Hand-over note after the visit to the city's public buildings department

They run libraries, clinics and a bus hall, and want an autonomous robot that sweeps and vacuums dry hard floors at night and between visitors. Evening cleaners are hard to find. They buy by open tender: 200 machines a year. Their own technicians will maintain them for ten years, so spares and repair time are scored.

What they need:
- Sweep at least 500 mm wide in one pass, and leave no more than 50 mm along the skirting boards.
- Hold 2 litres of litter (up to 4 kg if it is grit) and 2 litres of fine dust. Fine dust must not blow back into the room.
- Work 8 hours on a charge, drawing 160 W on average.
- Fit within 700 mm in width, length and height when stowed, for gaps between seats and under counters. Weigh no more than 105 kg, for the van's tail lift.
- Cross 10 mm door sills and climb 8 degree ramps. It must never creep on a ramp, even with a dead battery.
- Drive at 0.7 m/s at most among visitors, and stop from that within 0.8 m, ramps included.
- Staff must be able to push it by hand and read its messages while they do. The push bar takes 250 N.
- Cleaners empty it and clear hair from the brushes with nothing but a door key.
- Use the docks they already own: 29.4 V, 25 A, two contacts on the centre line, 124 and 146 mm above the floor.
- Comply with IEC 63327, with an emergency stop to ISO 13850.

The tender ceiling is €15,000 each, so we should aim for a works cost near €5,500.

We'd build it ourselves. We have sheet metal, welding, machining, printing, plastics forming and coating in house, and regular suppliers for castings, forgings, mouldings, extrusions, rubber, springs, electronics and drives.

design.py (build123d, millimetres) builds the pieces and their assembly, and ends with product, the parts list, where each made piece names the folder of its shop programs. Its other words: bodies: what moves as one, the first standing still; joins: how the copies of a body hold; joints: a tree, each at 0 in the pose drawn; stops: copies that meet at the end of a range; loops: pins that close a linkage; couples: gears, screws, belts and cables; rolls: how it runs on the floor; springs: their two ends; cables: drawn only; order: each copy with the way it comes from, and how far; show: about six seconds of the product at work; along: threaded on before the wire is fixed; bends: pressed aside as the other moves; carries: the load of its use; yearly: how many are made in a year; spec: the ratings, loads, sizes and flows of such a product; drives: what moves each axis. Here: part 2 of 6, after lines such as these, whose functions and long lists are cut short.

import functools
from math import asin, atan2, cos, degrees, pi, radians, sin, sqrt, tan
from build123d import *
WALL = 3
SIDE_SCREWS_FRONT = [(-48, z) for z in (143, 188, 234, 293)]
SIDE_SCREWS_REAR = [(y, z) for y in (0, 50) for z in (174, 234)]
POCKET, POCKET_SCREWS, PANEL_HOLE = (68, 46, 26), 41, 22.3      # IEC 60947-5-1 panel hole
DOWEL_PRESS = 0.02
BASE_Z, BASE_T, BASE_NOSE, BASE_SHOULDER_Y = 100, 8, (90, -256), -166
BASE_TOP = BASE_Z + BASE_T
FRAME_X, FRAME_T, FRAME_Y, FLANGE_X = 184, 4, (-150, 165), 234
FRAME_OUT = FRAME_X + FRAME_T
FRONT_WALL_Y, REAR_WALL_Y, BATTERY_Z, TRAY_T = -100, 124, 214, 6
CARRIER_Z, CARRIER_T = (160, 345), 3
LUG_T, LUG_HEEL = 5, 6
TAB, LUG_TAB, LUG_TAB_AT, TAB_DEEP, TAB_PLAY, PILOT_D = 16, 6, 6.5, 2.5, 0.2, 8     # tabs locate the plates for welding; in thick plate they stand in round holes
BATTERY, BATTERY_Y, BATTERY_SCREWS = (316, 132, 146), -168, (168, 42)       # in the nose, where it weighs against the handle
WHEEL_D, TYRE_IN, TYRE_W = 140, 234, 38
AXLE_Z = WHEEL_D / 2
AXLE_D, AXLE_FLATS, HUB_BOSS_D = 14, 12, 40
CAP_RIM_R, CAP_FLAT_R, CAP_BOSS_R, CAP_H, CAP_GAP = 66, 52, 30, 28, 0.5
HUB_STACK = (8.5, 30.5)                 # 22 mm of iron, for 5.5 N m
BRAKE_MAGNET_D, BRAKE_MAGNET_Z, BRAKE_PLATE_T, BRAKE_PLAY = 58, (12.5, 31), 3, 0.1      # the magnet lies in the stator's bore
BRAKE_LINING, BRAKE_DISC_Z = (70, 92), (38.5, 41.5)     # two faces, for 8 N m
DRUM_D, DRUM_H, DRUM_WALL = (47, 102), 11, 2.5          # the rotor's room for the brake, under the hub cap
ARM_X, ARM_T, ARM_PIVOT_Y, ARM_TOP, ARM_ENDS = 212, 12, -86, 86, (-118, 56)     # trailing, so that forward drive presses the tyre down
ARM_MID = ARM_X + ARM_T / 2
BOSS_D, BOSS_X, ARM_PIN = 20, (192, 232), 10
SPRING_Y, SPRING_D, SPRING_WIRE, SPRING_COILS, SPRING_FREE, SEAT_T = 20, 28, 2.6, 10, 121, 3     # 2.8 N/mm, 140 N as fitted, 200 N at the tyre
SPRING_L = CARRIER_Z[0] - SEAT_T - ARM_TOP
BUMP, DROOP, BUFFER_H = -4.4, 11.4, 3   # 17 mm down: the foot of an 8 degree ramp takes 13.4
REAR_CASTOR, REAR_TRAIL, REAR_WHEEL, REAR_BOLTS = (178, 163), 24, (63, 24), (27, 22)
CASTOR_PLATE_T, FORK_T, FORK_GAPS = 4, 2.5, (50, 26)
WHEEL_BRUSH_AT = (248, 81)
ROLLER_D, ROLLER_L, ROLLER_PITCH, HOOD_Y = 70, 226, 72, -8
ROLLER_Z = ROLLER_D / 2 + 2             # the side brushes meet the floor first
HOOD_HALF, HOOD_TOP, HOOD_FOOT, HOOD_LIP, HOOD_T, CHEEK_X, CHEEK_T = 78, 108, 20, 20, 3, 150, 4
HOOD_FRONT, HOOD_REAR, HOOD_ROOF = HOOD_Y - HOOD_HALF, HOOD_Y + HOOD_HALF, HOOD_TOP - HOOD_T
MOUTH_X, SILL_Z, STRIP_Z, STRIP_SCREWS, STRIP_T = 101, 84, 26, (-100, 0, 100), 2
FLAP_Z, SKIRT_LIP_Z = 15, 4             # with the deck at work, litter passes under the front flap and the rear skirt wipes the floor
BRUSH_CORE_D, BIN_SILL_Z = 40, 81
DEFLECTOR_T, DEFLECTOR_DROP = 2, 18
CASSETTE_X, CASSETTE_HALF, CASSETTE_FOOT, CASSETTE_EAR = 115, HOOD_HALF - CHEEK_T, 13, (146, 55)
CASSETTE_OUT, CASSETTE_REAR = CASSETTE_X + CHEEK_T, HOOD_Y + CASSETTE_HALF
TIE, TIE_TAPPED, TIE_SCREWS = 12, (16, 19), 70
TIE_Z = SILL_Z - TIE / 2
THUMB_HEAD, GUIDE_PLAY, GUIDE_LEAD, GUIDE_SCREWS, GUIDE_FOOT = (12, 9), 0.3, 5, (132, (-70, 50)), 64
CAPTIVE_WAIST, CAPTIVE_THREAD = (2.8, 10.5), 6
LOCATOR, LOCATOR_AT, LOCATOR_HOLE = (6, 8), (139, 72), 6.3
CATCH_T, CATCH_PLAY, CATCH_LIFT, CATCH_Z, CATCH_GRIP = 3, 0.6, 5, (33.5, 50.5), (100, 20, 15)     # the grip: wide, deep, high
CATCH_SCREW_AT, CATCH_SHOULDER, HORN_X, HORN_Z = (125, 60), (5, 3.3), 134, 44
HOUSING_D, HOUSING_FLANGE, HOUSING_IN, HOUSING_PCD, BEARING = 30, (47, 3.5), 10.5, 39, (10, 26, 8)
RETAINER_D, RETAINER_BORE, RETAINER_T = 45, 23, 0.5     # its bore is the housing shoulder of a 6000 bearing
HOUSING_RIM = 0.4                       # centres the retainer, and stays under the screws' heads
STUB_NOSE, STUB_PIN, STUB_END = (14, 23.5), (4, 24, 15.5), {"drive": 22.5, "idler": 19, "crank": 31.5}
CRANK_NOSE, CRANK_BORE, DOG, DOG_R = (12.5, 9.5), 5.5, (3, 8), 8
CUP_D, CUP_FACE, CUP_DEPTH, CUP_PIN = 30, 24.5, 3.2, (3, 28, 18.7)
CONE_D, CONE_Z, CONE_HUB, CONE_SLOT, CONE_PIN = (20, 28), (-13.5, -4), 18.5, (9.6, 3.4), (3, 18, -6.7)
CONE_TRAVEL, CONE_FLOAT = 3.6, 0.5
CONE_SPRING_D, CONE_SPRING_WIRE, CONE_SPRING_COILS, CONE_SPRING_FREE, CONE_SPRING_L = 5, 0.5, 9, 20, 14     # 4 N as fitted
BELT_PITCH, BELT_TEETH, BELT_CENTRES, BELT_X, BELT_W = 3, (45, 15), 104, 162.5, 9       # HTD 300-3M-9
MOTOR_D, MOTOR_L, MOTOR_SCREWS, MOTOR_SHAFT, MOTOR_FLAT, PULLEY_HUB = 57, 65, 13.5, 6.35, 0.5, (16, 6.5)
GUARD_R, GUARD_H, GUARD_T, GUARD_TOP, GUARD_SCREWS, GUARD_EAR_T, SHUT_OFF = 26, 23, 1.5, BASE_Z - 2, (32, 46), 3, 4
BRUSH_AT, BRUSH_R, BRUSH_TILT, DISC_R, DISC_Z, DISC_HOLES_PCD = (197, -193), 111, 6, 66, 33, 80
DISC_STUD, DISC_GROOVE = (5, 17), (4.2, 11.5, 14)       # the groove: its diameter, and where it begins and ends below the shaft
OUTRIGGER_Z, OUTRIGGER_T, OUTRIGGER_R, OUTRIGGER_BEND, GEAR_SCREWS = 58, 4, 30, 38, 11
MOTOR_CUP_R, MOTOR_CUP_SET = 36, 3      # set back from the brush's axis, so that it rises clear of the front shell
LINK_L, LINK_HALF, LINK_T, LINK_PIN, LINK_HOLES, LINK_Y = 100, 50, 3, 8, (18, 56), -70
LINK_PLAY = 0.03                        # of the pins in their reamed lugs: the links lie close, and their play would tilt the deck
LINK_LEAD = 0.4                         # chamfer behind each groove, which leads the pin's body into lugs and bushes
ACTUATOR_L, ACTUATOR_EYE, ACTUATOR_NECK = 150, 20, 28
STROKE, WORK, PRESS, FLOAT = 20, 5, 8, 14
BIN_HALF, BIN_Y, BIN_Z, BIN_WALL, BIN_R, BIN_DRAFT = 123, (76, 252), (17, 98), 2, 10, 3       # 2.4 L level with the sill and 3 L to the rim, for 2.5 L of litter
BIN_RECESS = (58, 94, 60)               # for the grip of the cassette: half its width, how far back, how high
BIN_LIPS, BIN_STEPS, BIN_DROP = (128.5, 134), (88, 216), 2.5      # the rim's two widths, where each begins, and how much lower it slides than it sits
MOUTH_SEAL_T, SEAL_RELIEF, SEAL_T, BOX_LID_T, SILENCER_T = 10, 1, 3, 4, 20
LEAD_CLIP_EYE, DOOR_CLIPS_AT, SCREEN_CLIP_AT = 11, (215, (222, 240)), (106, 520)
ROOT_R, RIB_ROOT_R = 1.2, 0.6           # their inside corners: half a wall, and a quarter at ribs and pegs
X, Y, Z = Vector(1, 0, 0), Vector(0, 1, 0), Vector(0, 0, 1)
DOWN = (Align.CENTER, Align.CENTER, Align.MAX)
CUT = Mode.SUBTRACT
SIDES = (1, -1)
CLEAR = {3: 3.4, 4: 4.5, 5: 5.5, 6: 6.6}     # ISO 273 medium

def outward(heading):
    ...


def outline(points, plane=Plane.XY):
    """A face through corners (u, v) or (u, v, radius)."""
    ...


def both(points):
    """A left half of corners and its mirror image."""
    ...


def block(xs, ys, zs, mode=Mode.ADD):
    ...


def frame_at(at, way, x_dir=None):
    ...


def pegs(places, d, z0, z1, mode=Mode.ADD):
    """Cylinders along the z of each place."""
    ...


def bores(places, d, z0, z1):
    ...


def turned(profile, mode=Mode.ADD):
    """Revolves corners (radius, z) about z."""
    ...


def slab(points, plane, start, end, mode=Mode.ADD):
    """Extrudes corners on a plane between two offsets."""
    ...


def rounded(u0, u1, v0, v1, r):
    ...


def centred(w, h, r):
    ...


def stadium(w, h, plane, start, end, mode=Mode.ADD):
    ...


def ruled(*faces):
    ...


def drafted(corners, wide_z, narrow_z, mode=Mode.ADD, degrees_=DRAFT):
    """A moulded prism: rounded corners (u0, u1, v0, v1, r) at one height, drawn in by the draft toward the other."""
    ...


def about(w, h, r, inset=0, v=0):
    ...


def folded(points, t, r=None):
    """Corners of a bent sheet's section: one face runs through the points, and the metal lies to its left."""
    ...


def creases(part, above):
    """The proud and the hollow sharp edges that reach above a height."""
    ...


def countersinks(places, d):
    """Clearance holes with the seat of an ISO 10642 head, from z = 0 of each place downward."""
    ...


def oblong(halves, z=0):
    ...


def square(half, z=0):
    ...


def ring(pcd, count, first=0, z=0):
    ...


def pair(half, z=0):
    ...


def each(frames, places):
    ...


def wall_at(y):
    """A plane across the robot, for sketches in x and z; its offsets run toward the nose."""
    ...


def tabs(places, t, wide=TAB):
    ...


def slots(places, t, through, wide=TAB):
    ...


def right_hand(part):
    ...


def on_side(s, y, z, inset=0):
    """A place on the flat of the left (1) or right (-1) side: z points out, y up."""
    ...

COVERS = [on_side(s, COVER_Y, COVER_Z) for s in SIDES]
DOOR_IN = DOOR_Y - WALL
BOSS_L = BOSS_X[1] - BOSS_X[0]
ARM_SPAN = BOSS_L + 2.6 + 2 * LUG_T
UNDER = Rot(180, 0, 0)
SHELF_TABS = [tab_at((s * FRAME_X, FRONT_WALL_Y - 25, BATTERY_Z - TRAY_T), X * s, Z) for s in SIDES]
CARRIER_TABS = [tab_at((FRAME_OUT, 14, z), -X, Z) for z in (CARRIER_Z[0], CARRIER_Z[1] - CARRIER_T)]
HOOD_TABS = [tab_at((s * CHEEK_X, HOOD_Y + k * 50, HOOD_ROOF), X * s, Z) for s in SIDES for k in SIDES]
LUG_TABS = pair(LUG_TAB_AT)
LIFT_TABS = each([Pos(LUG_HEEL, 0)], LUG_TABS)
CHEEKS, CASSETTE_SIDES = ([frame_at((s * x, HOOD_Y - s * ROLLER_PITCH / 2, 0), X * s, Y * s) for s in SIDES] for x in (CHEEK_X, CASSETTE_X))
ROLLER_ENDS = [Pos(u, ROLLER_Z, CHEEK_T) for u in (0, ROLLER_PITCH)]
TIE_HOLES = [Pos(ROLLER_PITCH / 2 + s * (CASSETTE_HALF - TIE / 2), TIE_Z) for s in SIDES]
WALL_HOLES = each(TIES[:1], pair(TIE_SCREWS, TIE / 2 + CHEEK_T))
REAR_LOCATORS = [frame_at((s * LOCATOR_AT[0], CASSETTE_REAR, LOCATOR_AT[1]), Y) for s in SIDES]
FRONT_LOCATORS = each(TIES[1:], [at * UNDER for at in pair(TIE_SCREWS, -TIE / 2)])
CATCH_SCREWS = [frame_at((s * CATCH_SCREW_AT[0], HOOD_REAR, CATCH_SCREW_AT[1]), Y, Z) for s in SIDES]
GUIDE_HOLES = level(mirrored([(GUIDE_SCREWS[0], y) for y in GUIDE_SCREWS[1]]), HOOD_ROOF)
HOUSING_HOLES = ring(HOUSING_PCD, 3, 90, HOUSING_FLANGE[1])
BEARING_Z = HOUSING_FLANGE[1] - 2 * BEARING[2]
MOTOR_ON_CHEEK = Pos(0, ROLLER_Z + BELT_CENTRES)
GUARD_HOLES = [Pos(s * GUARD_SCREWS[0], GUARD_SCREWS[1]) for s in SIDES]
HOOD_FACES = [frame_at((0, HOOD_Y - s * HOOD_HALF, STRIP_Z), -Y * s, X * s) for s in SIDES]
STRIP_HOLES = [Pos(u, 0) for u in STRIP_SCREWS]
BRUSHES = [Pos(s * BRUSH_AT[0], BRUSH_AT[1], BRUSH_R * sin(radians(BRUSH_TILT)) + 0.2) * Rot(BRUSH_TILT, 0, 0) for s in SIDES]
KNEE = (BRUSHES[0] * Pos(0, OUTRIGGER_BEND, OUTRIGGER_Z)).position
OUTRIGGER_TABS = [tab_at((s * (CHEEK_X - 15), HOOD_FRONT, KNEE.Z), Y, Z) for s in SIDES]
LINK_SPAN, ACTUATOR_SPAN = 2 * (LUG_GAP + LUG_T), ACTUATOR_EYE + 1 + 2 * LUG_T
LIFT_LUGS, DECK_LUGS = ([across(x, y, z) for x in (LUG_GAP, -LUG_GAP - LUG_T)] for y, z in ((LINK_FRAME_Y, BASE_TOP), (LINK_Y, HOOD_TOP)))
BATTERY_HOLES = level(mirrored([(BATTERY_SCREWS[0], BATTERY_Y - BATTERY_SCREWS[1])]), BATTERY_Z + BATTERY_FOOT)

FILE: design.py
def make_battery_shelf():
    """Welded from below. With the front shell off and two screws undone, the pack is drawn off it by its handle."""
    nose = BATTERY_Y - BATTERY[1] / 2
    with BuildPart() as shelf:
        slab(both([(FRAME_X - 24, nose, 8), (FRAME_X, nose + 20, 8), (FRAME_X, FRONT_WALL_Y)]), Plane.XY, BATTERY_Z - TRAY_T, BATTERY_Z)
        for x in (-95, 0, 95):
            slab(rounded(x - 32, x + 32, BATTERY_Y - 38, BATTERY_Y + 38, 12), Plane.XY, BATTERY_Z - TRAY_T, BATTERY_Z, CUT)
        tabs(SHELF_TABS, TRAY_T)
        bores(BATTERY_HOLES, 6, -10, 0)
    return shelf.part


@functools.cache
def make_left_skin_carrier():
    """Carries the skins, the service pocket and the top of the suspension spring."""
    (low, high), side = CARRIER_Z, on_side(1, 0, 0, WALL)
    with BuildPart() as carrier:
        slab(folded([(-90, low), (0, low), (0, high), (-90, high)], CARRIER_T), Plane(side * Rot(0, -90, 0)), -62, 34)
        slab([(-33, low + 12), (-33, high - 12), (-37, high - 12), (-37, high - 6), (-57, high - 6, 4), (-57, 137, 4), (-39, 137, 4), (-39, low + 12)], Plane(side), -CARRIER_T, 0)
        block((0, FRAME_OUT), (-100, 100), (low - 1, high + 1), CUT)
        tabs(CARRIER_TABS, CARRIER_T)
        slab(centred(POCKET[0] + 1, POCKET[1] + 1, 6), Plane(COVERS[0]), -8, 0, CUT)
        bores([on_side(1, y, z) for y, z in SIDE_SCREWS_FRONT + SIDE_SCREWS_REAR] + each(COVERS[:1], pair(POCKET_SCREWS)), 3, -7, 0)
        bores([(ARM_MID, SPRING_Y)], 8, low, low + CARRIER_T)
    return carrier.part


def make_right_skin_carrier():
    return right_hand(make_left_skin_carrier())


def lug(width, holes, pin, slot=0, heel=0, play=0.2):
    """A round-ended plate that stands on y = 0; its holes may be drawn out along x."""
    with BuildPart() as plate:
        r = width / 2
        slab([(-r, 0), (r + slot + heel, 0), (r + slot, max(holes) + r, r), (-r, max(holes) + r, r)], Plane.XY, 0, LUG_T)
        tabs(each([Pos(heel, 0)], LUG_TABS), LUG_T, LUG_TAB)
        if slot:
            stadium(pin + 0.3 + slot, pin + 0.3, Plane(Pos(slot / 2 + 0.15, holes[0])), 0, LUG_T, CUT)
        else:
            bores([(0, h) for h in holes], pin + play, 0, LUG_T)
    return plate.part


def make_lift_lug():
    """Its heel keeps the slots for its tabs away from the hood's bend."""
    return lug(22, LINK_HOLES, LINK_PIN, heel=LUG_HEEL, play=LINK_PLAY)


def make_actuator_lug():
    """The deck's weight keeps the pin at the foot of the slot; a step under the deck lifts it, actuator and all."""
    return lug(22, [LINK_Y - FRONT_WALL_Y - FRAME_T], LINK_PIN, FLOAT)


def make_arm_lug():
    return lug(26, [BASE_Z - AXLE_Z], ARM_PIN)


# ======================================================================== standard parts
HEADS = {"ISO7380": {3: (5.7, 1.65), 4: (7.6, 2.2)}, "ISO4762": {4: (7, 4), 6: (10, 6), 8: (13, 8)}, "TAPPING": {2.2: (4.2, 1.8), 2.9: (5.5, 2.4)}}
KEYS = {2.2: 1.3, 2.9: 2, 3: 2, 4: 2.5, 6: 5, 8: 6}
LOCK_NUTS = {4: (7, 3.2, 5), 5: (8, 4.7, 6.2), 8: (13, 6.8, 9.2)}      # ISO 10511: across flats, hexagon, height
CLIPS = {8: (6, 12, 0.7), 10: (8, 16, 1)}       # DIN 6799 by shaft: groove, outside, thickness


def hexagon(across, z0, z1, mode=Mode.ADD):
    slab([tuple(outward(60 * k + 30) * (across / sqrt(3)))[:2] for k in range(6)], Plane.XY, z0, z1, mode)


@functools.cache
def make_screw(standard, d, length):
    with BuildPart() as screw:
        tip = [(0, -length), (d * 0.38, -length), (d / 2, d * 0.12 - length)]
        if standard == "ISO4026":
            top, head = 0, [(d / 2, 0)]
        elif standard == "ISO10642":
            top, head = 0, [(d / 2, -0.62 * d), (1.12 * d, 0)]
        else:
            wide, top = HEADS[standard][d]
            crown = [(wide / 2, top - 0.5), (wide / 2 - 0.5, top)] if standard == "ISO4762" else [(wide / 2, top * 0.2), (wide * 0.4, top * 0.65), (wide * 0.24, top)]
            head = [(d / 2, 0), (wide / 2, 0), *crown]
        turned([*tip, *head, (0, top)])
        hexagon(d / 2 if standard == "ISO4026" else KEYS[d], top - d * 0.35, top, CUT)
    return screw.part


@functools.cache
def make_nut(d, across, height):
    with BuildPart() as nut:
        hexagon(across, 0, height)
        bores([(0, 0)], d, 0, height)
    return nut.part


@functools.cache
def make_lock_nut(d):
    across, hexagon_h, height = LOCK_NUTS[d]
    with BuildPart() as nut:
        hexagon(across, 0, hexagon_h)
        turned([(0, hexagon_h), (0.47 * across, hexagon_h), (0.4 * across, height), (0, height)])
        bores([(0, 0)], d, 0, height)
    return nut.part


def make_grommet(wide, high, t, wall):
    """Lines a hole in a plate that lies between z = -t and 0; the small lip goes in first."""
    with BuildPart() as grommet:
        slab(centred(wide, high, wide / 2), Plane.XY, -t, 0)
        for z, lip in ((-t - 1.5, 0.7), (0, 1.5)):
            slab(centred(wide + 2 * lip, high + 2 * lip, wide / 2 + lip), Plane.XY, z, z + 1.5)
        slab(centred(wide - 2 * wall, high - 2 * wall, wide / 2 - wall), Plane.XY, -t - 1.5, 1.5, CUT)
    return grommet.part


@functools.cache
def make_cable_clip(lead_d):
    """Stuck on a plate at z = 0; it grips a lead that runs along x."""
    eye = [frame_at((0, 0, LEAD_CLIP_EYE), X)]
    with BuildPart() as clip:
        slab(centred(16, 16, 2), Plane.XY, 0, 2)
        block((-4, 4), (-2, 2), (2, LEAD_CLIP_EYE))
        pegs(eye, lead_d + 3, -4, 4)
        bores(eye, lead_d, -4, 4)
    return clip.part


@functools.cache
def make_ring(bore, outside, z0, z1):
    """Washers, bearing rings, inserts, standoffs, magnets and dowels."""
    with BuildPart() as part:
        turned(rounded(bore / 2, outside / 2, z0, z1, 0))
    return part.part


def bearing_race(play):
    """The row of balls of a roller's bearing, as (radius, z)"""
    middle = BEARING[2] / 2
    return [(7.55 + play, 0), (7.55 + play, middle - 2.2 - play), (11 + play, middle - 2.2 - play, 2 + play), (11 + play, middle + 2.2 + play, 2 + play), (7.55 + play, middle + 2.2 + play), (7.55 + play, BEARING[2])]


@functools.cache
def make_bearing_inner_ring():
    with BuildPart() as inner:
        turned([(BEARING[0] / 2, 0), *bearing_race(0), (BEARING[0] / 2, BEARING[2])])
    return inner.part


@functools.cache
def make_bearing_outer_ring():
    with BuildPart() as outer:
        turned([(BEARING[1] / 2, 0), *bearing_race(0.04), (BEARING[1] / 2, BEARING[2])])
    return outer.part


@functools.cache
def make_clip(shaft):
    groove, outside, t = CLIPS[shaft]
    with BuildPart() as clip:
        turned(rounded(groove / 2, outside / 2, 0, t, 0))
        slab([(0, groove * 0.4), (0, -groove * 0.4), (outside, -groove * 0.5), (outside, groove * 0.5)], Plane.XY, 0, t, CUT)
    return clip.part


@functools.cache
def make_bush(bore, length):
    """Flanged polymer plain bearing; its flange stands on z = 0."""
    with BuildPart() as bush:
        turned([(bore / 2 + 0.03, -length), (bore / 2 + 1.02, -length), (bore / 2 + 1.02, 0), (bore / 2 + 3.5, 0), (bore / 2 + 3.5, 1), (bore / 2 + 0.03, 1)])
    return bush.part


def make_buffer():
    with BuildPart() as foot:
        Cone(4.2, 5, BUFFER_H, align=DOWN)
    return foot.part


def clip_seat(span):
    return span / 2 + 0.4      # leaves room for the coat and for the scatter of welded lugs


def pin_profile(d, span, lead=0):
    """Half of a clip pin, from its end to its middle, as (radius, z)."""
    (groove, _, t), seat = CLIPS[d], clip_seat(span)
    end = seat + t + 2.5
    shoulder = [(d / 2 - lead, seat), (d / 2, seat - lead)] if lead else [(d / 2, seat)]
    return [(d / 2 - 0.5, end), (d / 2, end - 0.5), (d / 2, seat + t + 0.05), (groove / 2, seat + t + 0.05), (groove / 2, seat), *shoulder]


def clip_pin(d, span, lead=0):
    half = pin_profile(d, span, lead)
    with BuildPart() as pin:
        turned([(0, half[0][1]), *half, *[(r, -z) for r, z in half[::-1]], (0, -half[0][1])])
    return pin.part


def clips(pins, span, turn=0):
    return [at * Rot(0, 0, turn) * flip * Pos(0, 0, clip_seat(span)) for at in pins for flip in (Location(), UNDER)]


# ======================================================================== running gear
def make_suspension_arm():
    """Drawn in y and z of the robot; the tongue on top centres the spring."""
    nose, tail = ARM_ENDS
    stop = AXLE_Z + (BASE_Z - BUFFER_H - AXLE_Z - (ARM_PIVOT_Y - nose) * sin(radians(DROOP))) / cos(radians(DROOP))
    root = SPRING_D / 2 - SPRING_WIRE - 2.2
    with BuildPart() as arm:
        slab([(tail, ARM_TOP), (tail, ARM_TOP - 18, 6), (8, AXLE_Z - 20, 20), (ARM_PIVOT_Y - 10, AXLE_Z - 16.5, 16), (nose, AXLE_Z + 10, 6), (nose, stop), (SPRING_Y - 30, stop - 2, 6), (SPRING_Y - 19, ARM_TOP, 6),
              (SPRING_Y - root, ARM_TOP), (SPRING_Y - root + 4, ARM_TOP + 12, 3), (SPRING_Y + root - 4, ARM_TOP + 12, 3), (SPRING_Y + root, ARM_TOP)], Plane.XY, 0, ARM_T)
        with BuildSketch() as axle:
            with Locations((0, AXLE_Z)):
                Circle((AXLE_D + 0.3) / 2)
                Rectangle(2 * AXLE_D, AXLE_FLATS + 0.3, mode=Mode.INTERSECT)
        extrude(axle.sketch, ARM_T, mode=CUT)
        bores([(ARM_PIVOT_Y, AXLE_Z)], BOSS_D, 0, ARM_T)
    return arm.part


BOSS_OUTSIDE = [(11.5, 0), (12, 0.5), (12, ARM_X - BOSS_X[0]), (BOSS_D / 2 - 0.03, ARM_X - BOSS_X[0]), (BOSS_D / 2 - 0.03, BOSS_L - 1), (BOSS_D / 2 - 0.5, BOSS_L)]


def make_arm_boss():
    r = ARM_PIN / 2 + 1
    with BuildPart() as boss:
        turned([(r, 0.4), (r + 0.4, 0), *BOSS_OUTSIDE, (r + 0.4, BOSS_L), (r, BOSS_L - 0.4)])
    return boss.part


def make_arm_pin():
    return clip_pin(ARM_PIN, ARM_SPAN)


SEAT_OUTSIDE = [(3.5, CARRIER_T + 1), (4.04, CARRIER_T + 0.5), (4.04, 0), (SPRING_D / 2 + 1, 0), (SPRING_D / 2 + 1, -SEAT_T), (10.7, -SEAT_T), (10.7, -SEAT_T - 6), (9.2, -SEAT_T - 9)]


def make_spring_seat():
    with BuildPart() as seat:
        turned([(0, SEAT_OUTSIDE[0][1]), *SEAT_OUTSIDE, (0, SEAT_OUTSIDE[-1][1])])
    return seat.part


def make_spring():
    return make_ring(SPRING_D - 2 * SPRING_WIRE, SPRING_D, 0, SPRING_L)


@functools.cache
def make_hub_stator():
    """27 teeth on a hollow axle with flats, and the board of the Hall sensors and the encoder; z = 0 is the tyre's inner side."""
    shoulder, (near, far) = ARM_X + ARM_T - TYRE_IN, HUB_STACK
    with BuildPart() as stator:
        turned([(3.5, shoulder - 21), (AXLE_D / 2, shoulder - 21), (AXLE_D / 2, shoulder), (10, shoulder), (10, -1), (7.5, -1), (7.5, near), (48, near), (48, far), (7.5, far), (7.5, 41), (0, 41), (0, 20), (3.5, 20)])
        turned(rounded(7.5, BRAKE_MAGNET_D / 2, BRAKE_MAGNET_Z[0], far, 0), CUT)
        for s in SIDES:
            block((-10, 10), (s * AXLE_FLATS / 2, s * 10), (shoulder - 22, shoulder), CUT)
        with Locations(*ring(82, 27, z=(near + far) / 2)):
            Box(15, 2.5, far - near, mode=CUT)
        turned(rounded(22, 32, near - 1.5, near, 0))
    return stator.part


@functools.cache
def make_hub_winding():
    near, far = HUB_STACK
    with BuildPart() as coils:
        with Locations(*ring(82, 27, z=(near + far) / 2)):
            Box(9, 2.3, far - near + 2)
        for z in (near - 4, far + 0.2):
            turned(rounded(35, 46, z, z + 3.8, 1.5))
    return coils.part


def make_hub_bearing():
    return make_ring(15, 32, 0, 9)


@functools.cache
def make_hub_brake():
    """Fast to the stator. Without current, its springs clamp the disc between armature and counter plate."""
    (foot, face), (inner, outer), (near, far) = BRAKE_MAGNET_Z, BRAKE_LINING, BRAKE_DISC_Z
    neck = DRUM_D[0] / 2 + DRUM_WALL + 1
    with BuildPart() as brake:
        turned(rounded(7.5, BRAKE_MAGNET_D / 2, foot, face, 0))
        turned(rounded(neck, inner / 2 - 1, HUB_STACK[1], far + BRAKE_PLAY, 0))
        for z in (near - BRAKE_PLAY - BRAKE_PLATE_T, far + BRAKE_PLAY):
            turned(rounded(neck, outer / 2, z, z + BRAKE_PLATE_T, 0))
    return brake.part


def make_brake_disc():
    """Lined on both faces."""
    return make_ring(BRAKE_LINING[0], DRUM_D[1] - 2 * DRUM_WALL, *BRAKE_DISC_Z)

@functools.cache
def make_hub_rotor():
    """The shell with 30 magnets, both bearing seats and the brake's drum; the cap snaps into the groove of its boss."""
    boss, w, (near, far) = HUB_BOSS_D / 2, TYRE_W, HUB_STACK
    inner, outer = (d / 2 for d in DRUM_D)
    with BuildPart() as rotor:
        turned([(10.5, -2), (20, -2), (22, 0), (58, 0), (58, w), (boss, w), (boss, w + 2), (boss - 0.9, w + 2), (boss - 0.9, w + 5), (boss, w + 5), (boss, w + 10), (boss - 1.5, w + 12), (0, w + 12),
                (0, w + 5), (16.05, w + 5), (16.05, 32), (20, 32), (20, 35), (52, 35), (52, far), (48.6, far), (48.6, near), (52, near), (52, 4), (20, 4), (20, 7), (16.05, 7), (16.05, -1.2), (10.5, -1.2)])
        turned([(inner, w), (outer, w), (outer, w + DRUM_H, 2), (inner, w + DRUM_H, 2)])
        turned(rounded(inner + DRUM_WALL, outer - DRUM_WALL, far, w + DRUM_H - DRUM_WALL, 0), CUT)
        with Locations(*ring(100, 30, z=(near + far) / 2)):
            Box(4, 1, far - near, mode=CUT)
    return rotor.part


def make_tyre():
    with BuildPart() as tyre:
        turned([(58, 0), (WHEEL_D / 2, 0, 5), (WHEEL_D / 2, TYRE_W, 4), (58, TYRE_W)])
    return tyre.part


@functools.cache
def make_hub_cap():
    """z = 0 lies on the hub motor's outer side; eight barbed fingers snap over its boss."""
    grip = HUB_BOSS_D / 2 + 0.1
    with BuildPart() as cap:
        turned([(grip - 0.6, 3.4), (grip + 0.2, 2), (grip + 1.3, 2), (grip + 1.6, CAP_H - 1), (grip - 0.25, CAP_H - 1), (grip, 4.9), (grip - 0.6, 4.3)])
        for turn in range(0, 180, 45):
            slab([(-2.4, 1), (2.4, 1), (2, 16), (-2, 16)], Plane(Rot(0, 0, turn) * Location(Plane.XZ)), -30, 30, CUT)
        turned([(0, CAP_H), (CAP_BOSS_R - 1, CAP_H, 2.5), (CAP_BOSS_R, 15), (CAP_FLAT_R, 15, 3), (CAP_RIM_R - 2, 7), (CAP_RIM_R - 0.2, 7, 1.2), (CAP_RIM_R, CAP_GAP), (CAP_RIM_R - 2, CAP_GAP), (CAP_RIM_R - 2.2, 4.7),
                (57, 9.2), (56.8, 0), (55.7, 0), (55.5, 10.2), (CAP_FLAT_R - 0.7, 13), (CAP_BOSS_R - 1.9, 13), (CAP_BOSS_R - 2.9, CAP_H - 2), (0, CAP_H - 2)])
    return cap.part


def castor_plate(bolts, race):
    with BuildPart() as plate:
        slab(centred(2 * bolts[0] + 16, 2 * bolts[1] + 16, 7), Plane.XY, -CASTOR_PLATE_T, 0)
        pegs([(0, 0)], race, -11, -CASTOR_PLATE_T)
        pegs([(0, 0)], 12, -17, -11)
        bores(oblong(bolts), CLEAR[6], -CASTOR_PLATE_T, 0)
    return plate.part


def castor_fork(height, trail, inside, wheel, race):
    """Hangs from the top of its plate, z = 0; the axle bolt is drawn with it."""
    axle, way, half = wheel / 2 - height, trail / abs(trail), inside / 2
    with BuildPart() as fork:
        pegs([(0, 0)], race, -17, -11.1)
        bores([(0, 0)], 12.1, -17, -11)
        block((-half - FORK_T, half + FORK_T), (-16 * way, 22 * way), (-20, -17.1))
        pegs([(0, 0)], race, -18, -17.05)
        turned(rounded(8, race / 2, -17.5, -16.5, 0))
        for s in SIDES:
            slab([(-16 * way, -17.1), (22 * way, -17.1), (trail + 11 * way, axle - 9, 8), (trail - 7 * way, axle - 9, 8), (-16 * way, -30, 6)], Plane.YZ, s * half, s * (half + FORK_T))
        pegs([frame_at((0, trail, axle), X)], 8, -half - FORK_T - 6, half + FORK_T + 6)
    return fork.part


def castor_wheel(d, width):
    with BuildPart() as wheel:
        half = width / 2
        turned([(4.05, -half), (9, -half), (9, 1.5 - half), (d / 2 - 9, 1.5 - half), (d / 2 - 8, -half), (d / 2, -half, 3), (d / 2, half, 3), (d / 2 - 8, half), (d / 2 - 9, half - 1.5), (9, half - 1.5), (9, half), (4.05, half)])
    return wheel.part


def make_castor_spacer():
    with BuildPart() as spacer:
        slab(centred(2 * REAR_BOLTS[0] + 22, 2 * REAR_BOLTS[1] + 22, 10), Plane.XY, 0, BASE_T)
        bores(oblong(REAR_BOLTS), 8, 0, BASE_T)
    return spacer.part


def make_wheel_brush():
    """A strip of bristles that wipes the tyre."""
    reach = sqrt((WHEEL_D / 2) ** 2 - (BASE_TOP + 3.4 - AXLE_Z) ** 2) + 0.2 - WHEEL_BRUSH_AT[1]
    with BuildPart() as brush:
        slab(centred(26, 12, 2), Plane.XY, 0, 6)
        block((-13, 13), (reach, -3), (3.4, 4.6))
        bores(pair(5), CLEAR[4], 0, 6)
    return brush.part


# ======================================================================== brush deck
def make_hood():
    """Open at the rear, where the cassette slides in; the lip that stands up there meets a seal"""
    lip = HOOD_REAR - HOOD_T
    with BuildPart() as hood:
        slab(folded([(lip, HOOD_TOP + HOOD_LIP), (lip, HOOD_TOP), (HOOD_FRONT, HOOD_TOP), (HOOD_FRONT, HOOD_FOOT)], HOOD_T), Plane.YZ, -CHEEK_X, CHEEK_X)
        tabs(HOOD_TABS, HOOD_T)
        slots(each(DECK_LUGS, LIFT_TABS), LUG_T, HOOD_T, LUG_TAB)
        slots(OUTRIGGER_TABS, OUTRIGGER_T, HOOD_T)
        bores(each(HOOD_FACES[:1], STRIP_HOLES), 3, -HOOD_T, 0)
        bores(GUIDE_HOLES, CLEAR[4], 0, HOOD_T)
        bores(FRONT_LOCATORS, LOCATOR_HOLE, 0, LOCATOR[1])
    return hood.part


def make_deflector():
    """Turns what the rollers throw up between them toward the bin"""
    knee = HOOD_Y + 4
    with BuildPart() as deflector:
        slab(folded([(knee + 16, HOOD_ROOF), (knee, HOOD_ROOF), (knee - DEFLECTOR_DROP, HOOD_ROOF - DEFLECTOR_DROP)], DEFLECTOR_T), Plane.YZ, 2.5 - CASSETTE_X, CASSETTE_X - 2.5)
    return deflector.part


@functools.cache
def make_cheek():
    front, rear, motor = ROLLER_PITCH / 2 - HOOD_HALF, ROLLER_PITCH / 2 + HOOD_HALF, ROLLER_Z + BELT_CENTRES
    foot, top = ROLLER_Z - GUARD_R, HOOD_TOP + 6
    with BuildPart() as cheek:
        slab([(front, foot, 24), (rear, foot, 24), (rear, top, 4), (36, top, 8), (30, motor + 30, 24), (-30, motor + 30, 24), (front, top, 20)], Plane.XY, 0, CHEEK_T)
        slots(each([CHEEKS[0].inverse()], HOOD_TABS[:2]), HOOD_T, CHEEK_T)
        bores(ROLLER_ENDS[:1], HOUSING_D + 0.3, -CHEEK_T, 0)
        bores(each(ROLLER_ENDS[:1], HOUSING_HOLES), 4, -10, 0)
        bores(GUARD_HOLES, 4, 0, CHEEK_T)
        stadium(24, 21, Plane(MOTOR_ON_CHEEK * Rot(0, 0, 90)), 0, CHEEK_T, CUT)
        for at in square(MOTOR_SCREWS):     # the slots tension the belt
            stadium(7.5, CLEAR[4], Plane(MOTOR_ON_CHEEK * at * Rot(0, 0, 90)), 0, CHEEK_T, CUT)
    return cheek.part


# Both rollers sit in a cassette, which four tapered pins locate. With the bin out, a hand under its grip lifts the catch and draws it out through the bin's bay; pushed home, it latches by itself.
# Two captive thumb screws free one of its sides, and the rollers slide off their stubs. In the machine the guides stand over their heads, so they can't work loose.
@functools.cache
def make_cassette_side():
    front, rear = ROLLER_PITCH / 2 - CASSETTE_HALF, ROLLER_PITCH / 2 + CASSETTE_HALF
    with BuildPart() as plate:
        slab([(front, CASSETTE_FOOT, 14), (rear, CASSETTE_FOOT, 14), (rear, SILL_Z, 2), (front, SILL_Z, 2)], Plane.XY, 0, CHEEK_T)
        bores(ROLLER_ENDS, HOUSING_D + 0.3, -CHEEK_T, 0)
        bores(each(ROLLER_ENDS, HOUSING_HOLES), 4, -10, 0)
        bores(TIE_HOLES, 4, 0, CHEEK_T)      # tapped, which keeps the screws
    return plate.part


def make_cassette_wall():
    """Its top edge is the sill that litter flies over; its ears lie against the guides"""
    ear, low = CASSETTE_EAR
    with BuildPart() as wall:
        slab(both([(CASSETTE_OUT, HOOD_FOOT, 3), (CASSETTE_OUT, low, 3), (ear, low, 4), (ear, SILL_Z - 3, 4), (CASSETTE_OUT + 3, SILL_Z)]), wall_at(HOOD_REAR), 0, CHEEK_T)
        countersinks(WALL_HOLES, 4)
        bores(REAR_LOCATORS, LOCATOR_HOLE, 0, CHEEK_T)
        bores(CATCH_SCREWS, 4, -CHEEK_T, 0)
        bores(each(HOOD_FACES[1:], STRIP_HOLES), 3, -CHEEK_T, 0)
    return wall.part


HORN_TOP = CASSETTE_EAR[1] - GUIDE_PLAY
CATCH_SEAT = HORN_TOP - CATCH_LIFT + 0.5


def make_cassette_catch():
    """Hangs on two shoulder screws behind the cassette's wall, and its ends drop into the horns of the guides. It is the cassette's handle too"""
    (low, high), (wide, deep, lip), (x, z), d = CATCH_Z, CATCH_GRIP, CATCH_SCREW_AT, CATCH_SHOULDER[0]
    foot, heel, tip = low + 2 * CATCH_T, HORN_X - 1, CASSETTE_EAR[0]
    with BuildPart() as catch:
        slab(both([(heel, foot, 3), (heel, CATCH_SEAT), (tip, CATCH_SEAT, 2), (tip, z + 2, 2), (heel, z + 2), (heel, z + 7, 3), (x - 8, z + 7, 3), (x - 12, high, 3)]), wall_at(HOOD_REAR), -CATCH_T, 0)
        slab(folded([(HOOD_REAR, foot + 1), (HOOD_REAR, low), (HOOD_REAR + deep - CATCH_T, low), (HOOD_REAR + deep - CATCH_T, low + CATCH_T - lip)], CATCH_T), Plane.YZ, -wide / 2, wide / 2)
        for at in CATCH_SCREWS:
            stadium(d + CATCH_LIFT, d + 0.3, Plane(at * Pos(-CATCH_LIFT / 2, 0)), 0, CATCH_T, CUT)
    return catch.part


def make_catch_screw():
    d, shoulder = CATCH_SHOULDER
    with BuildPart() as screw:
        turned([(0, -3.8), (2, -3.8), (2, 0), (d / 2, 0), (d / 2, shoulder), (4.5, shoulder), (4.5, shoulder + 2.2, 0.6), (0, shoulder + 2.2)])
        hexagon(KEYS[4], shoulder + 0.4, shoulder + 2.2, CUT)
    return screw.part


def make_locating_pin():
    d, length = LOCATOR
    with BuildPart() as pin:
        turned([(0, -7), (2, -7), (2, 0), (d / 2, 0), (d / 2, length - 3), (d / 2 - 1.2, length), (0, length)])
        hexagon(KEYS[3], length - 2.5, length, CUT)
    return pin.part


def make_tie_bar():
    with BuildPart() as bar:
        Box(2 * CASSETTE_X, TIE, TIE)
        for d, deep in zip((4, 3.3), TIE_TAPPED):
            bores([frame_at((s * CASSETTE_X, 0, 0), X * s) for s in SIDES], d, -deep, 0)
        bores([frame_at((s * CASSETTE_X, 0, 0), X * s) for s in SIDES], CLEAR[4], CHEEK_T - CAPTIVE_WAIST[1], 0)
        bores(pair(TIE_SCREWS), 4, -TIE, TIE)
    return bar.part


@functools.cache
def make_left_guide():
    """The heads of the cassette's thumb screws run in its groove. Above the sill it closes the hood, and leads the litter in toward the bin's mouth"""
    (head, proud), lead, rear = THUMB_HEAD, GUIDE_LEAD, CASSETTE_REAR
    inner, outer, front, low = CASSETTE_X - 2, CHEEK_X - 0.5, HOOD_FRONT + HOOD_T + 0.3, GUIDE_FOOT
    groove, floor, roof = CASSETTE_OUT + proud + 0.5, TIE_Z - head / 2 - GUIDE_PLAY, SILL_Z + GUIDE_PLAY
    notch, barb = HOOD_REAR - GUIDE_PLAY, HOOD_REAR + CATCH_T + CATCH_PLAY
    seat = HOOD_REAR - SEAL_RELIEF      # the bin's front leans toward it
    with BuildPart() as guide:
        slab([(inner, front), (outer, front), (outer, seat), (MOUTH_X, seat), (MOUTH_X, rear), (inner, rear - 36)], Plane.XY, roof, HOOD_ROOF)
        slab(rounded(inner + 3, outer - 3, GUIDE_SCREWS[1][0] + 7, GUIDE_SCREWS[1][1] - 7, 4), Plane.XY, roof + 3, HOOD_ROOF, CUT)
        slab([(groove, front), (groove + 4, front), (groove + 4, rear - 16), (CASSETTE_EAR[0], rear - 12), (CASSETTE_EAR[0], rear), (groove + lead, rear), (groove, rear - lead)], Plane.XY, low, roof)
        slab([(front, low), (rear, low), (rear, floor - lead), (rear - lead, floor), (front, floor)], Plane.YZ, CASSETTE_OUT + 3, groove + lead)
        slab([(rear, roof), (HOOD_REAR, roof), (HOOD_REAR, roof + CHEEK_T)], Plane.YZ, inner + 1, groove + lead, CUT)
        slab([(front, HOOD_ROOF - HOOD_T), (front + HOOD_T, HOOD_ROOF), (front, HOOD_ROOF)], Plane.YZ, inner, outer, CUT)
        slab([(rear - 12, low), (rear - 12, HORN_Z, 6), (barb + 11, HORN_Z, 2), (barb + 11, CATCH_SEAT - 1), (barb + 3, HORN_TOP), (barb, HORN_TOP), (barb, CATCH_SEAT - 0.5), (notch, CATCH_SEAT - 0.5),
              (notch, HORN_TOP), (rear, HORN_TOP), (rear, low)], Plane.YZ, HORN_X, CASSETTE_EAR[0])      # the horn, whose ramp lifts the catch
        bores(GUIDE_HOLES[:2] + REAR_LOCATORS[:1], 5, -10, 0)
    return guide.part


def make_right_guide():
    return right_hand(make_left_guide())


def make_outrigger_gusset():
    """Drawn in y and z of the robot; it carries the outrigger into the cheek."""
    root, top = HOOD_FRONT, KNEE.Z
    with BuildPart() as gusset:
        slab([(root, top), (root - 50, top), (root - 50, top - 4), (root - 4, top - 28), (root, top - 28)], Plane.XY, 0, CHEEK_T)
    return gusset.part


@functools.cache
def make_left_outrigger():
    """Welded to the hood; its end leans forward with the side brush."""
    seat, r = BRUSHES[0] * Pos(0, 0, OUTRIGGER_Z), OUTRIGGER_R
    knee, start = KNEE, (seat * Pos(0, OUTRIGGER_BEND - 8)).position
    root, corner = HOOD_FRONT, r * sqrt(2)
    inner, outer = -corner - OUTRIGGER_BEND + 8, corner - OUTRIGGER_BEND + 8
    with BuildPart() as arm:
        slab(folded([(start.Y, start.Z), (knee.Y, knee.Z), (root, knee.Z)], OUTRIGGER_T), Plane.YZ, BRUSH_AT[0] + inner, BRUSH_AT[0] + outer)
        slab([(CHEEK_X + CHEEK_T, root), (BRUSH_AT[0] + outer, knee.Y + 20), (260, knee.Y + 20), (260, root)], Plane.XY, 0, BASE_Z, CUT)
        slab([(inner, OUTRIGGER_BEND - 8), (0, -corner, r), (corner, 0, r), (outer, OUTRIGGER_BEND - 8)], Plane(seat), 0, OUTRIGGER_T)
        tabs(OUTRIGGER_TABS[:1], OUTRIGGER_T)
        bores([seat], 16, 0, OUTRIGGER_T)
        bores(each([seat], square(GEAR_SCREWS)), CLEAR[3], 0, OUTRIGGER_T)
    return arm.part


def make_right_outrigger():
    return right_hand(make_left_outrigger())


HOUSING_TOP, RIM_R = HOUSING_FLANGE[1] + HOUSING_RIM, RETAINER_D / 2 + 0.1
HOUSING_OUTSIDE = [(HOUSING_FLANGE[0] / 2 - 0.2, HOUSING_TOP), (HOUSING_FLANGE[0] / 2, HOUSING_TOP - 0.2), (HOUSING_FLANGE[0] / 2, 0), (HOUSING_D / 2, 0),
                   (HOUSING_D / 2, 1 - CHEEK_T - HOUSING_IN), (HOUSING_D / 2 - 1, -CHEEK_T - HOUSING_IN)]
SEAT_R = BEARING[1] / 2 - 0.005     # K7
HOUSING_INSIDE = [(RIM_R + HOUSING_RIM, HOUSING_TOP), (RIM_R, HOUSING_FLANGE[1]), (SEAT_R + 0.5, HOUSING_FLANGE[1]), (SEAT_R, HOUSING_FLANGE[1] - 0.5),
                  (SEAT_R, BEARING_Z), (10, BEARING_Z), (10, -CHEEK_T - HOUSING_IN)]


def make_bearing_housing():
    """z = 0 is the outer face of its plate. The barrel reaches into the roller's core and keeps hair off the shaft"""
    with BuildPart() as housing:
        turned(HOUSING_OUTSIDE + HOUSING_INSIDE[::-1])
        bores(HOUSING_HOLES, CLEAR[4], -HOUSING_FLANGE[1], 0)
    return housing.part


def make_bearing_retainer():
    """Lies on a housing's flange, under its screws, and takes the outward thrust of roller or cone from the outer rings"""
    with BuildPart() as retainer:
        turned(rounded(RETAINER_BORE / 2, RETAINER_D / 2, HOUSING_FLANGE[1], HOUSING_FLANGE[1] + RETAINER_T, 0))
        bores(HOUSING_HOLES, CLEAR[4], 0, RETAINER_T)
    return retainer.part


STUB_CLIP_Z = 2 * BEARING[2] + 0.1


def stub_profile(kind):
    """z = 0 is the shoulder that the inner bearing stops on. The bearings sit on k5; a pulley or a cup slides on the end, and a cup does the clip's job."""
    (groove, _, t), end, (nose, length) = CLIPS[BEARING[0]], STUB_END[kind], CRANK_NOSE if kind == "crank" else STUB_NOSE
    seat, r, lead = BEARING[0] / 2 + 0.003, BEARING[0] / 2 - 0.01, 0.4 if kind == "crank" else 1
    neck = [(r, STUB_CLIP_Z + t)] if kind == "drive" else [(r, STUB_CLIP_Z + t + 0.05), (groove / 2, STUB_CLIP_Z + t + 0.05), (groove / 2, STUB_CLIP_Z)]
    return [(r - 0.5, end), (r, end - 0.5), *neck, (seat, STUB_CLIP_Z), (seat, 0), (nose / 2, 0), (nose / 2, lead - length), (nose / 2 - lead, -length)]


def stub(kind, *pins):
    with BuildPart() as shaft:
        profile = stub_profile(kind)
        turned([(0, profile[0][1]), *profile, (0, profile[-1][1])])
        for d, z in pins:
            bores([frame_at((0, 0, z), X)], d - DOWEL_PRESS, -10, 10)
    return shaft.part


def make_drive_stub():
    return stub("drive", (STUB_PIN[0], -STUB_PIN[2]), CUP_PIN[::2])


def make_idler_stub():
    return stub("idler", (STUB_PIN[0], -STUB_PIN[2]))


# The coupling. As the cassette slides in or out, the rim of the cup on a drive stub pushes back the sprung cone on the crank, wherever both stand.
# Within half a turn the cup's two dogs drop into the cone's slot. The cone floats along its pin, square to that slot, so both dogs bear and pass a pure torque.
CONE_SPRING_Z = CONE_PIN[2] + CONE_PIN[0] / 2
CRANK_SLOT = frame_at((0, 0, CONE_PIN[2] + CONE_TRAVEL / 2), X, Z)
DOG_HOLES = ring(2 * DOG_R, 2, 90, CUP_FACE)
CUP_OUTSIDE = [(CUP_D / 2 - 0.4, CUP_FACE), (CUP_D / 2, CUP_FACE - 0.4), (CUP_D / 2, STUB_CLIP_Z + 0.8), (CRANK_NOSE[0] / 2, STUB_CLIP_Z + 0.8), (CRANK_NOSE[0] / 2, STUB_CLIP_Z)]
CUP_INSIDE = [(CONE_D[0] / 2 + 0.1 + CUP_DEPTH, CUP_FACE), (CONE_D[0] / 2 + 0.1, CUP_FACE - CUP_DEPTH), (BEARING[0] / 2, CUP_FACE - CUP_DEPTH), (BEARING[0] / 2, STUB_CLIP_Z)]
CONE_RIM = CONE_Z[0] + (CONE_D[1] - CONE_D[0]) / 2
CONE_OUTSIDE = [(CONE_HUB / 2 - 0.3, CONE_Z[1]), (CONE_HUB / 2, CONE_Z[1] - 0.3), (CONE_HUB / 2, CONE_RIM + 0.8), (CONE_D[1] / 2, CONE_RIM + 0.8), (CONE_D[1] / 2, CONE_RIM), (CONE_D[0] / 2, CONE_Z[0])]
CONE_BORE = CRANK_NOSE[0] + 2 * CONE_FLOAT


def make_crank():
    """The roller's drive shaft, which stays on the deck. Its nose holds the cone's spring, and has a slot for the cone's pin"""
    with BuildPart() as crank:
        add(stub("crank"))
        bores([(0, 0)], CRANK_BORE, -CRANK_NOSE[1], CONE_SPRING_Z + CONE_SPRING_L)
        stadium(CONE_PIN[0] + CONE_TRAVEL, CONE_PIN[0] + 0.1, Plane(CRANK_SLOT), -10, 10, CUT)
    return crank.part


def make_drive_cone():
    """z = 0 is that of its crank"""
    wide, deep = CONE_SLOT
    with BuildPart() as cone:
        turned([(CONE_BORE / 2, CONE_Z[1]), *CONE_OUTSIDE, (CONE_BORE / 2, CONE_Z[0])])
        block((-wide / 2, wide / 2), (-CONE_D[1], CONE_D[1]), (CONE_Z[0], CONE_Z[0] + deep), CUT)
        bores([frame_at((0, 0, CONE_PIN[2]), X)], CONE_PIN[0] - DOWEL_PRESS, -10, 10)
    return cone.part


def make_cone_spring():
    return make_ring(CONE_SPRING_D - 2 * CONE_SPRING_WIRE, CONE_SPRING_D, 0, CONE_SPRING_L)


def make_drive_cup():
    """z = 0 is that of its stub"""
    with BuildPart() as cup:
        turned(CUP_OUTSIDE + CUP_INSIDE[::-1])
        bores(DOG_HOLES, DOG[0] - DOWEL_PRESS, -CUP_FACE, 0)
        bores([frame_at((0, 0, CUP_PIN[2]), X)], CUP_PIN[0] - DOWEL_PRESS, -CUP_D, CUP_D)
    return cup.part


def make_roller(rows):
    """A core with rows of bristles, or with a pile sleeve; each end has a socket with a slot for the cross pin"""
    half, floor, root = ROLLER_L / 2, CASSETTE_OUT + BEARING_Z - STUB_NOSE[1] - 0.3, BRUSH_CORE_D / 2 - 1
    with BuildPart() as roller:
        pegs([(0, 0)], BRUSH_CORE_D if rows else 44, -half, half)
        if rows:
            with BuildPart() as tufts:
                with Locations(*ring(ROLLER_D / 2 + root, rows)):
                    Box(ROLLER_D / 2 - root, 5, ROLLER_L - 4)
                pegs([(0, 0)], ROLLER_D - 0.4, -half, half, Mode.INTERSECT)
        else:
            turned(rounded(20, ROLLER_D / 2 - 0.2, 2 - half, half - 2, 3))
        for s in SIDES:
            bores([(0, 0)], HOUSING_D + 4, s * (CASSETTE_X - HOUSING_IN - 2), s * half)
            bores([(0, 0)], STUB_NOSE[0] + 0.1, s * floor, s * half)
            block((-STUB_PIN[1] / 2 - 1, STUB_PIN[1] / 2 + 1), (-2.1, 2.1), (s * (floor + 3), s * half), CUT)
    return roller.part


def pulley_r(teeth):
    return teeth * BELT_PITCH / (2 * pi) - 0.38


HUB_SCREW_Z = -1.5 - PULLEY_HUB[1] / 2


@functools.cache
def make_pulley(teeth, bore, screw, hub=False):
    """HTD 3M, flanged; z = 0 is the belt's inner edge. The small one has its set screw in a hub beside the teeth, the large one deep under them"""
    r = pulley_r(teeth)
    with BuildPart() as pulley:
        pegs([(0, 0)], 2 * r, -0.5, BELT_W + 0.5)
        bores(ring(2 * r - 0.6, teeth, 180 / teeth), 1.8, -0.5, BELT_W + 0.5)
        for z in (-1.5, BELT_W + 0.5):
            pegs([(0, 0)], 2 * r + 4, z, z + 1)
        if hub:
            pegs([(0, 0)], PULLEY_HUB[0], -1.5 - PULLEY_HUB[1], -1.5)
        bores([(0, 0)], bore, -2 - PULLEY_HUB[1], BELT_W + 2)
        bores([frame_at((0, 0, HUB_SCREW_Z if hub else BELT_W / 2), X)], screw, 0, r + 2)
    return pulley.part


def make_belt():
    with BuildPart() as belt:
        for grow, mode in ((1.3, Mode.ADD), (0, CUT)):
            large, small = (pulley_r(n) + grow for n in BELT_TEETH)
            lean = (large - small) / BELT_CENTRES
            way = Vector(sqrt(1 - lean ** 2), lean)
            a, b = way * large, way * small + Y * BELT_CENTRES
            with BuildSketch() as loop:
                with BuildLine():
                    Line(a, b)
                    ThreePointArc(b, (0, BELT_CENTRES + small), (-b.X, b.Y))
                    Line((-b.X, b.Y), (-a.X, a.Y))
                    ThreePointArc((-a.X, a.Y), (0, -large), a)
                make_face()
            extrude(loop.sketch, BELT_W, dir=Z, mode=mode)
    return belt.part


def make_roller_motor():
    with BuildPart() as motor:
        r = MOTOR_D / 2
        turned([(0, -MOTOR_L), (r - 2, -MOTOR_L), (r, 2 - MOTOR_L), (r, -48), (r - 1, -48), (r - 1, -10), (r, -10), (r, 0), (10, 0), (10, 1.5), (MOTOR_SHAFT / 2 + 0.03, 1.5), (MOTOR_SHAFT / 2 + 0.03, -56), (0, -56)])
        bores([(0, 0)], 29, -46, -12)
        bores(square(MOTOR_SCREWS), 4, -8, 0)
    return motor.part


def make_roller_rotor():
    with BuildPart() as rotor:
        pegs([(0, 0)], MOTOR_SHAFT, -55, BELT_X - CHEEK_X + BELT_W + 2)
        pegs([(0, 0)], 28, -45, -13)
        block((MOTOR_SHAFT / 2 - MOTOR_FLAT, MOTOR_SHAFT), (-MOTOR_SHAFT, MOTOR_SHAFT), (CHEEK_T, 30), CUT)
    return rotor.part


def guard_form(inset):
    lean = GUARD_H * tan(radians(SHUT_OFF))
    with BuildPart() as form:
        drafted(about(2 * GUARD_R, BELT_CENTRES + 2 * GUARD_R, GUARD_R, inset, ROLLER_Z + BELT_CENTRES / 2), 0, GUARD_H - inset)
        fillet(form.edges().group_by(Axis.Z)[-1], 3 - inset)
        slab([(GUARD_TOP, 0), (2 * GUARD_TOP, 0), (2 * GUARD_TOP, GUARD_H), (GUARD_TOP - lean, GUARD_H)], Plane.YZ, -GUARD_R, GUARD_R, CUT)
    return form.part


def make_belt_guard():
    """Stands on a cheek's outer face, and covers the drive as far up as the body. It comes off outward, under the base plate"""
    with BuildPart() as guard:
        add(guard_form(0))
        slab(rounded(-GUARD_SCREWS[0] - 5, GUARD_SCREWS[0] + 5, GUARD_SCREWS[1] - 6, GUARD_SCREWS[1] + 6, 4), Plane.XY, 0, GUARD_EAR_T)
        add(guard_form(GUARD_T), mode=CUT)
        bores(GUARD_HOLES, CLEAR[4], 0, GUARD_EAR_T)
    return guard.part


def skirt(lip):
    with BuildPart() as sheet:
        slab(rounded(-CASSETTE_OUT, CASSETTE_OUT, lip - STRIP_Z, 7, 2), Plane.XY, 0, STRIP_T)
        bores(STRIP_HOLES, CLEAR[3], 0, STRIP_T)
    return sheet.part


def make_front_flap():
    return skirt(FLAP_Z)


def make_deck_skirt():
    return skirt(SKIRT_LIP_Z)


def make_skirt_strip():
    with BuildPart() as strip:
        slab(centred(2 * CASSETTE_X, 12, 2), Plane.XY, 0, STRIP_T)
        bores(STRIP_HOLES, CLEAR[3], 0, STRIP_T)
    return strip.part


def make_hood_seal():
    """On the edge of the base plate. The hood's lip and the guides squeeze it by up to a third, and slide on it when the deck lifts. Only its ends hang below the plate"""
    half, foot = MOUTH_X + MOUTH_SEAL_T, BIN_Z[1] + 0.2
    with BuildPart() as seal:
        slab(both([(MOUTH_X, BASE_Z), (MOUTH_X, foot), (half, foot, 2), (half, BASE_TOP + 10, 2)]), wall_at(BIN_Y[0] + 1), 0, MOUTH_SEAL_T)
    return seal.part


# A side brush's own z is its axis, and z = 0 is at the tips of its bristles.
def d_section(d, z0, z1, mode=Mode.ADD):
    with BuildSketch(Plane.XY.offset(z0)) as section:
        Circle(d / 2)
        with Locations((d - 1, 0)):
            Rectangle(d, d, mode=CUT)
    extrude(section.sketch, z1 - z0, mode=mode)


def make_disc_stud():
    """z = 0 is its seat on the shaft's end, and its nose points down"""
    (d, length), (neck, near, far) = DISC_STUD, DISC_GROOVE
    with BuildPart() as part:
        turned([(0, -8), (2, -8), (2, 0), (d / 2, 0), (d / 2, near), (neck / 2, near), (neck / 2, far), (d / 2, far + 0.4), (d / 2, far + 1), (1.7, length), (0, length)])
        hexagon(KEYS[3], length - 2.5, length, CUT)
    return part.part


def make_brush_disc():
    """Four fingers under its hub snap into the stud's groove, and a pull by hand opens them"""
    z, bore, grip = DISC_Z, DISC_STUD[0] / 2 + 0.1, DISC_GROOVE[0] / 2 + 0.1
    tip = z + 4.7 - DISC_GROOVE[2]
    with BuildPart() as disc:
        turned([(bore, tip + 2.4), (grip, tip + 1.8), (grip, tip + 0.4), (grip + 0.4, tip), (3.8, tip), (4, z + 2, RIB_ROOT_R),
                (6.6, z + 2), (6.8, z + 12.2), (43.5, z + 12.2), (DISC_R - 5.1, z + 6.6), (DISC_R - 5, z + 5), (DISC_R - 3, z + 5), (DISC_R - 2.9, z), (DISC_R, z),
                (DISC_R - 0.3, z + 8, 2.5), (44, z + 15, 8), (7.5, z + 15), (6.5, z + 17), (bore, z + 17)])
        block((-0.6, 0.6), (-6, 6), (tip - 1, z + 3), CUT)
        block((-6, 6), (-0.6, 0.6), (tip - 1, z + 3), CUT)
        bores(ring(DISC_HOLES_PCD, 3, 30), 4, z + 10, z + 16)
        d_section(8.2, z + 5, z + 17, CUT)
    return disc.part


@functools.cache
def make_bristle_ring():
    """Two rows of tufts that lean outward from a root ring; each tuft is one solid"""
    root = DISC_R - 3
    with BuildPart() as bristles:
        for inset, first in ((0, 0), (9, 2)):
            with BuildPart() as row:
                turned([(root - inset, DISC_Z + 1), (root - inset, DISC_Z - 0.5), (BRUSH_R - inset, 4.5), (BRUSH_R - inset * 0.6 - 1, 0), (BRUSH_R - inset - 5, 0), (root - inset - 5, DISC_Z - 0.5), (root - inset - 5, DISC_Z + 1)])
                with Locations(*ring(BRUSH_R + root - inset, 90, first, DISC_Z / 2 - 2)):
                    Box(BRUSH_R - root + 12, 0.9, DISC_Z, mode=CUT)
        turned(rounded(root - 14, root, DISC_Z, DISC_Z + 5, 0))
    return bristles.part


def make_gearmotor():
    """Worm gearmotor; z = 0 is its mounting face, and the motor points along -x"""
    with BuildPart() as motor:
        slab([(-38, -20, 3), (20, -20, 20), (20, 20, 20), (-38, 20, 3)], Plane.XY, 0, 28)
        pegs([frame_at((-38, 4, 15.5), -X)], 30, 0, 57)
        bores([(0, 0)], 8.06, 0, 20)
        bores(square(GEAR_SCREWS), 3, 0, 8)
    return motor.part


GEAR_SHAFT_END = DISC_Z + 5 - OUTRIGGER_Z - OUTRIGGER_T


def make_gearmotor_shaft():
    with BuildPart() as shaft:
        d_section(8, GEAR_SHAFT_END, -8)
        pegs([(0, 0)], 8, -8, 19.9)
        bores([(0, 0)], 4, GEAR_SHAFT_END, GEAR_SHAFT_END + 11)
    return shaft.part


CUP_FLOOR = 3


def make_motor_cup():
    """Hides the gearmotor's mounting on the outer side; z = 0 lies under the outrigger."""
    r, centre = MOTOR_CUP_R, outward(45) * -MOTOR_CUP_SET
    with BuildPart() as cup:
        section = outline([(0, -CUP_FLOOR), (r - 6, -CUP_FLOOR), (r - 6, -7), (r, -7, 2), (r, 15), (r - 2.3, 15), (r - 2.3, 0), (0, 0)], Plane.XZ)
        revolve(Pos(centre) * section, Axis(centre, Z))
        slab([(-50, -52), (52, 50), (-50, 50)], Plane.XY, 0, 21, CUT)
        bores([(0, 0)], 10, -CUP_FLOOR, 0)
        bores(square(GEAR_SCREWS), CLEAR[3], -CUP_FLOOR, 0)
    return cup.part

# ======================================================================== brush lift
def make_lift_link():
    """A channel along y from its frame pin; the web is notched for the actuator's rod."""
    with BuildPart() as link:
        slab(folded([(LINK_HALF, -10), (LINK_HALF, 20), (-LINK_HALF, 20), (-LINK_HALF, -10)], LINK_T), wall_at(0), -LINK_L - 10, 10)
        slab([(-10, 21), (-10, -10, 10), (LINK_L + 10, -10, 10), (LINK_L + 10, 21)], Plane.YZ, -LINK_HALF, LINK_HALF, Mode.INTERSECT)
        slab(rounded(-14, 14, LINK_L - 20, LINK_L + 20, 6), Plane.XY, 15, 21, CUT)
        bores([frame_at((0, y, 0), X) for y in (0, LINK_L)], LINK_PIN + 2, -LINK_HALF, LINK_HALF)
    return link.part


def make_link_pin():
    return clip_pin(LINK_PIN, LINK_SPAN, LINK_LEAD)


def make_rod_pin():
    return clip_pin(LINK_PIN, LINK_SPAN, LINK_LEAD)


def make_actuator_pin():
    return clip_pin(LINK_PIN, ACTUATOR_SPAN)


def make_actuator_case():
    """Hangs from its eye at the origin; the neck lets it rise between its lugs."""
    with BuildPart() as case:
        turned([(0, -ACTUATOR_NECK), (18, -ACTUATOR_NECK, 3), (18, -100, 3), (11, -100), (11, -112), (8.05, -112), (8.05, -60), (0, -60)])
        slab(rounded(-8, 8, -ACTUATOR_NECK - 4, 8, 4), Plane.YZ, -ACTUATOR_EYE / 2, ACTUATOR_EYE / 2)
        bores([frame_at((0, 0, 0), X)], LINK_PIN + 0.1, -20, 20)
    return case.part


def make_actuator_rod():
    with BuildPart() as rod:
        pegs([(0, 0)], 16, -8, ACTUATOR_L - 60 - STROKE)
        bores([frame_at((0, 0, 0), X)], LINK_PIN + 0.1, -20, 20)
    return rod.part


# ======================================================================== air path
def bin_form(inset, top):
    """The tub inside the bin's outer face (inset 0) or inside its wall."""
    def section(z):
        k = inset + (BIN_Z[1] - z) * tan(radians(BIN_DRAFT))
        return outline(rounded(k - BIN_HALF, BIN_HALF - k, BIN_Y[0] + k, BIN_Y[1] - k, BIN_R - inset), Plane.XY.offset(z))
    half, back, high = (size + inset for size in BIN_RECESS)
    with BuildPart() as recess:
        drafted((-half - 2.5, half + 2.5, BIN_Y[0] - 30, back + 2.5, 10 + inset), BIN_Z[0] - 5 + inset, high, degrees_=BIN_DRAFT)
        fillet(recess.edges().group_by(Axis.Z)[-1], 4 + inset)
    with BuildPart() as tub:
        add(ruled(section(BIN_Z[0] + inset), section(top)))
        fillet(tub.edges().group_by(Axis.Z)[0], 8 - inset)
        add(recess.part, mode=CUT)
        fillet(ShapeList(creases(tub.part, BIN_Z[0] - 1)[0]).filter_by(lambda e: e.center().Z < high + 1), 5 - inset)
    return tub.part


def bin_rim():
    """Its wider rear part stops on the rails, and the shut door holds it there."""
    (narrow, wide), (front, rear), nose = BIN_LIPS, BIN_STEPS, BIN_HALF + 0.3
    return both([(nose, BIN_Y[0], 3), (nose, front, 2), (narrow, front, 2), (narrow, rear), (wide, rear), (wide, DOOR_IN - 0.5, 10)])


def make_bin():
    with BuildPart() as tub:
        add(bin_form(0, BIN_Z[1]))
        slab(bin_rim(), Plane.XY, BIN_Z[1] - BIN_WALL, BIN_Z[1])
        add(bin_form(BIN_WALL, BIN_Z[1] + 1), mode=CUT)
        block((-MOUTH_X, MOUTH_X), (BIN_Y[0] - 1, BIN_Y[0] + 8), (BIN_SILL_Z, BIN_Z[1] + 1), CUT)
    return tub.part


BIN_GRIP = Pos(0, BIN_Y[1], BIN_Z[1]) * Rot(-BIN_DRAFT, 0, 0) * Pos(0, 0, -40)
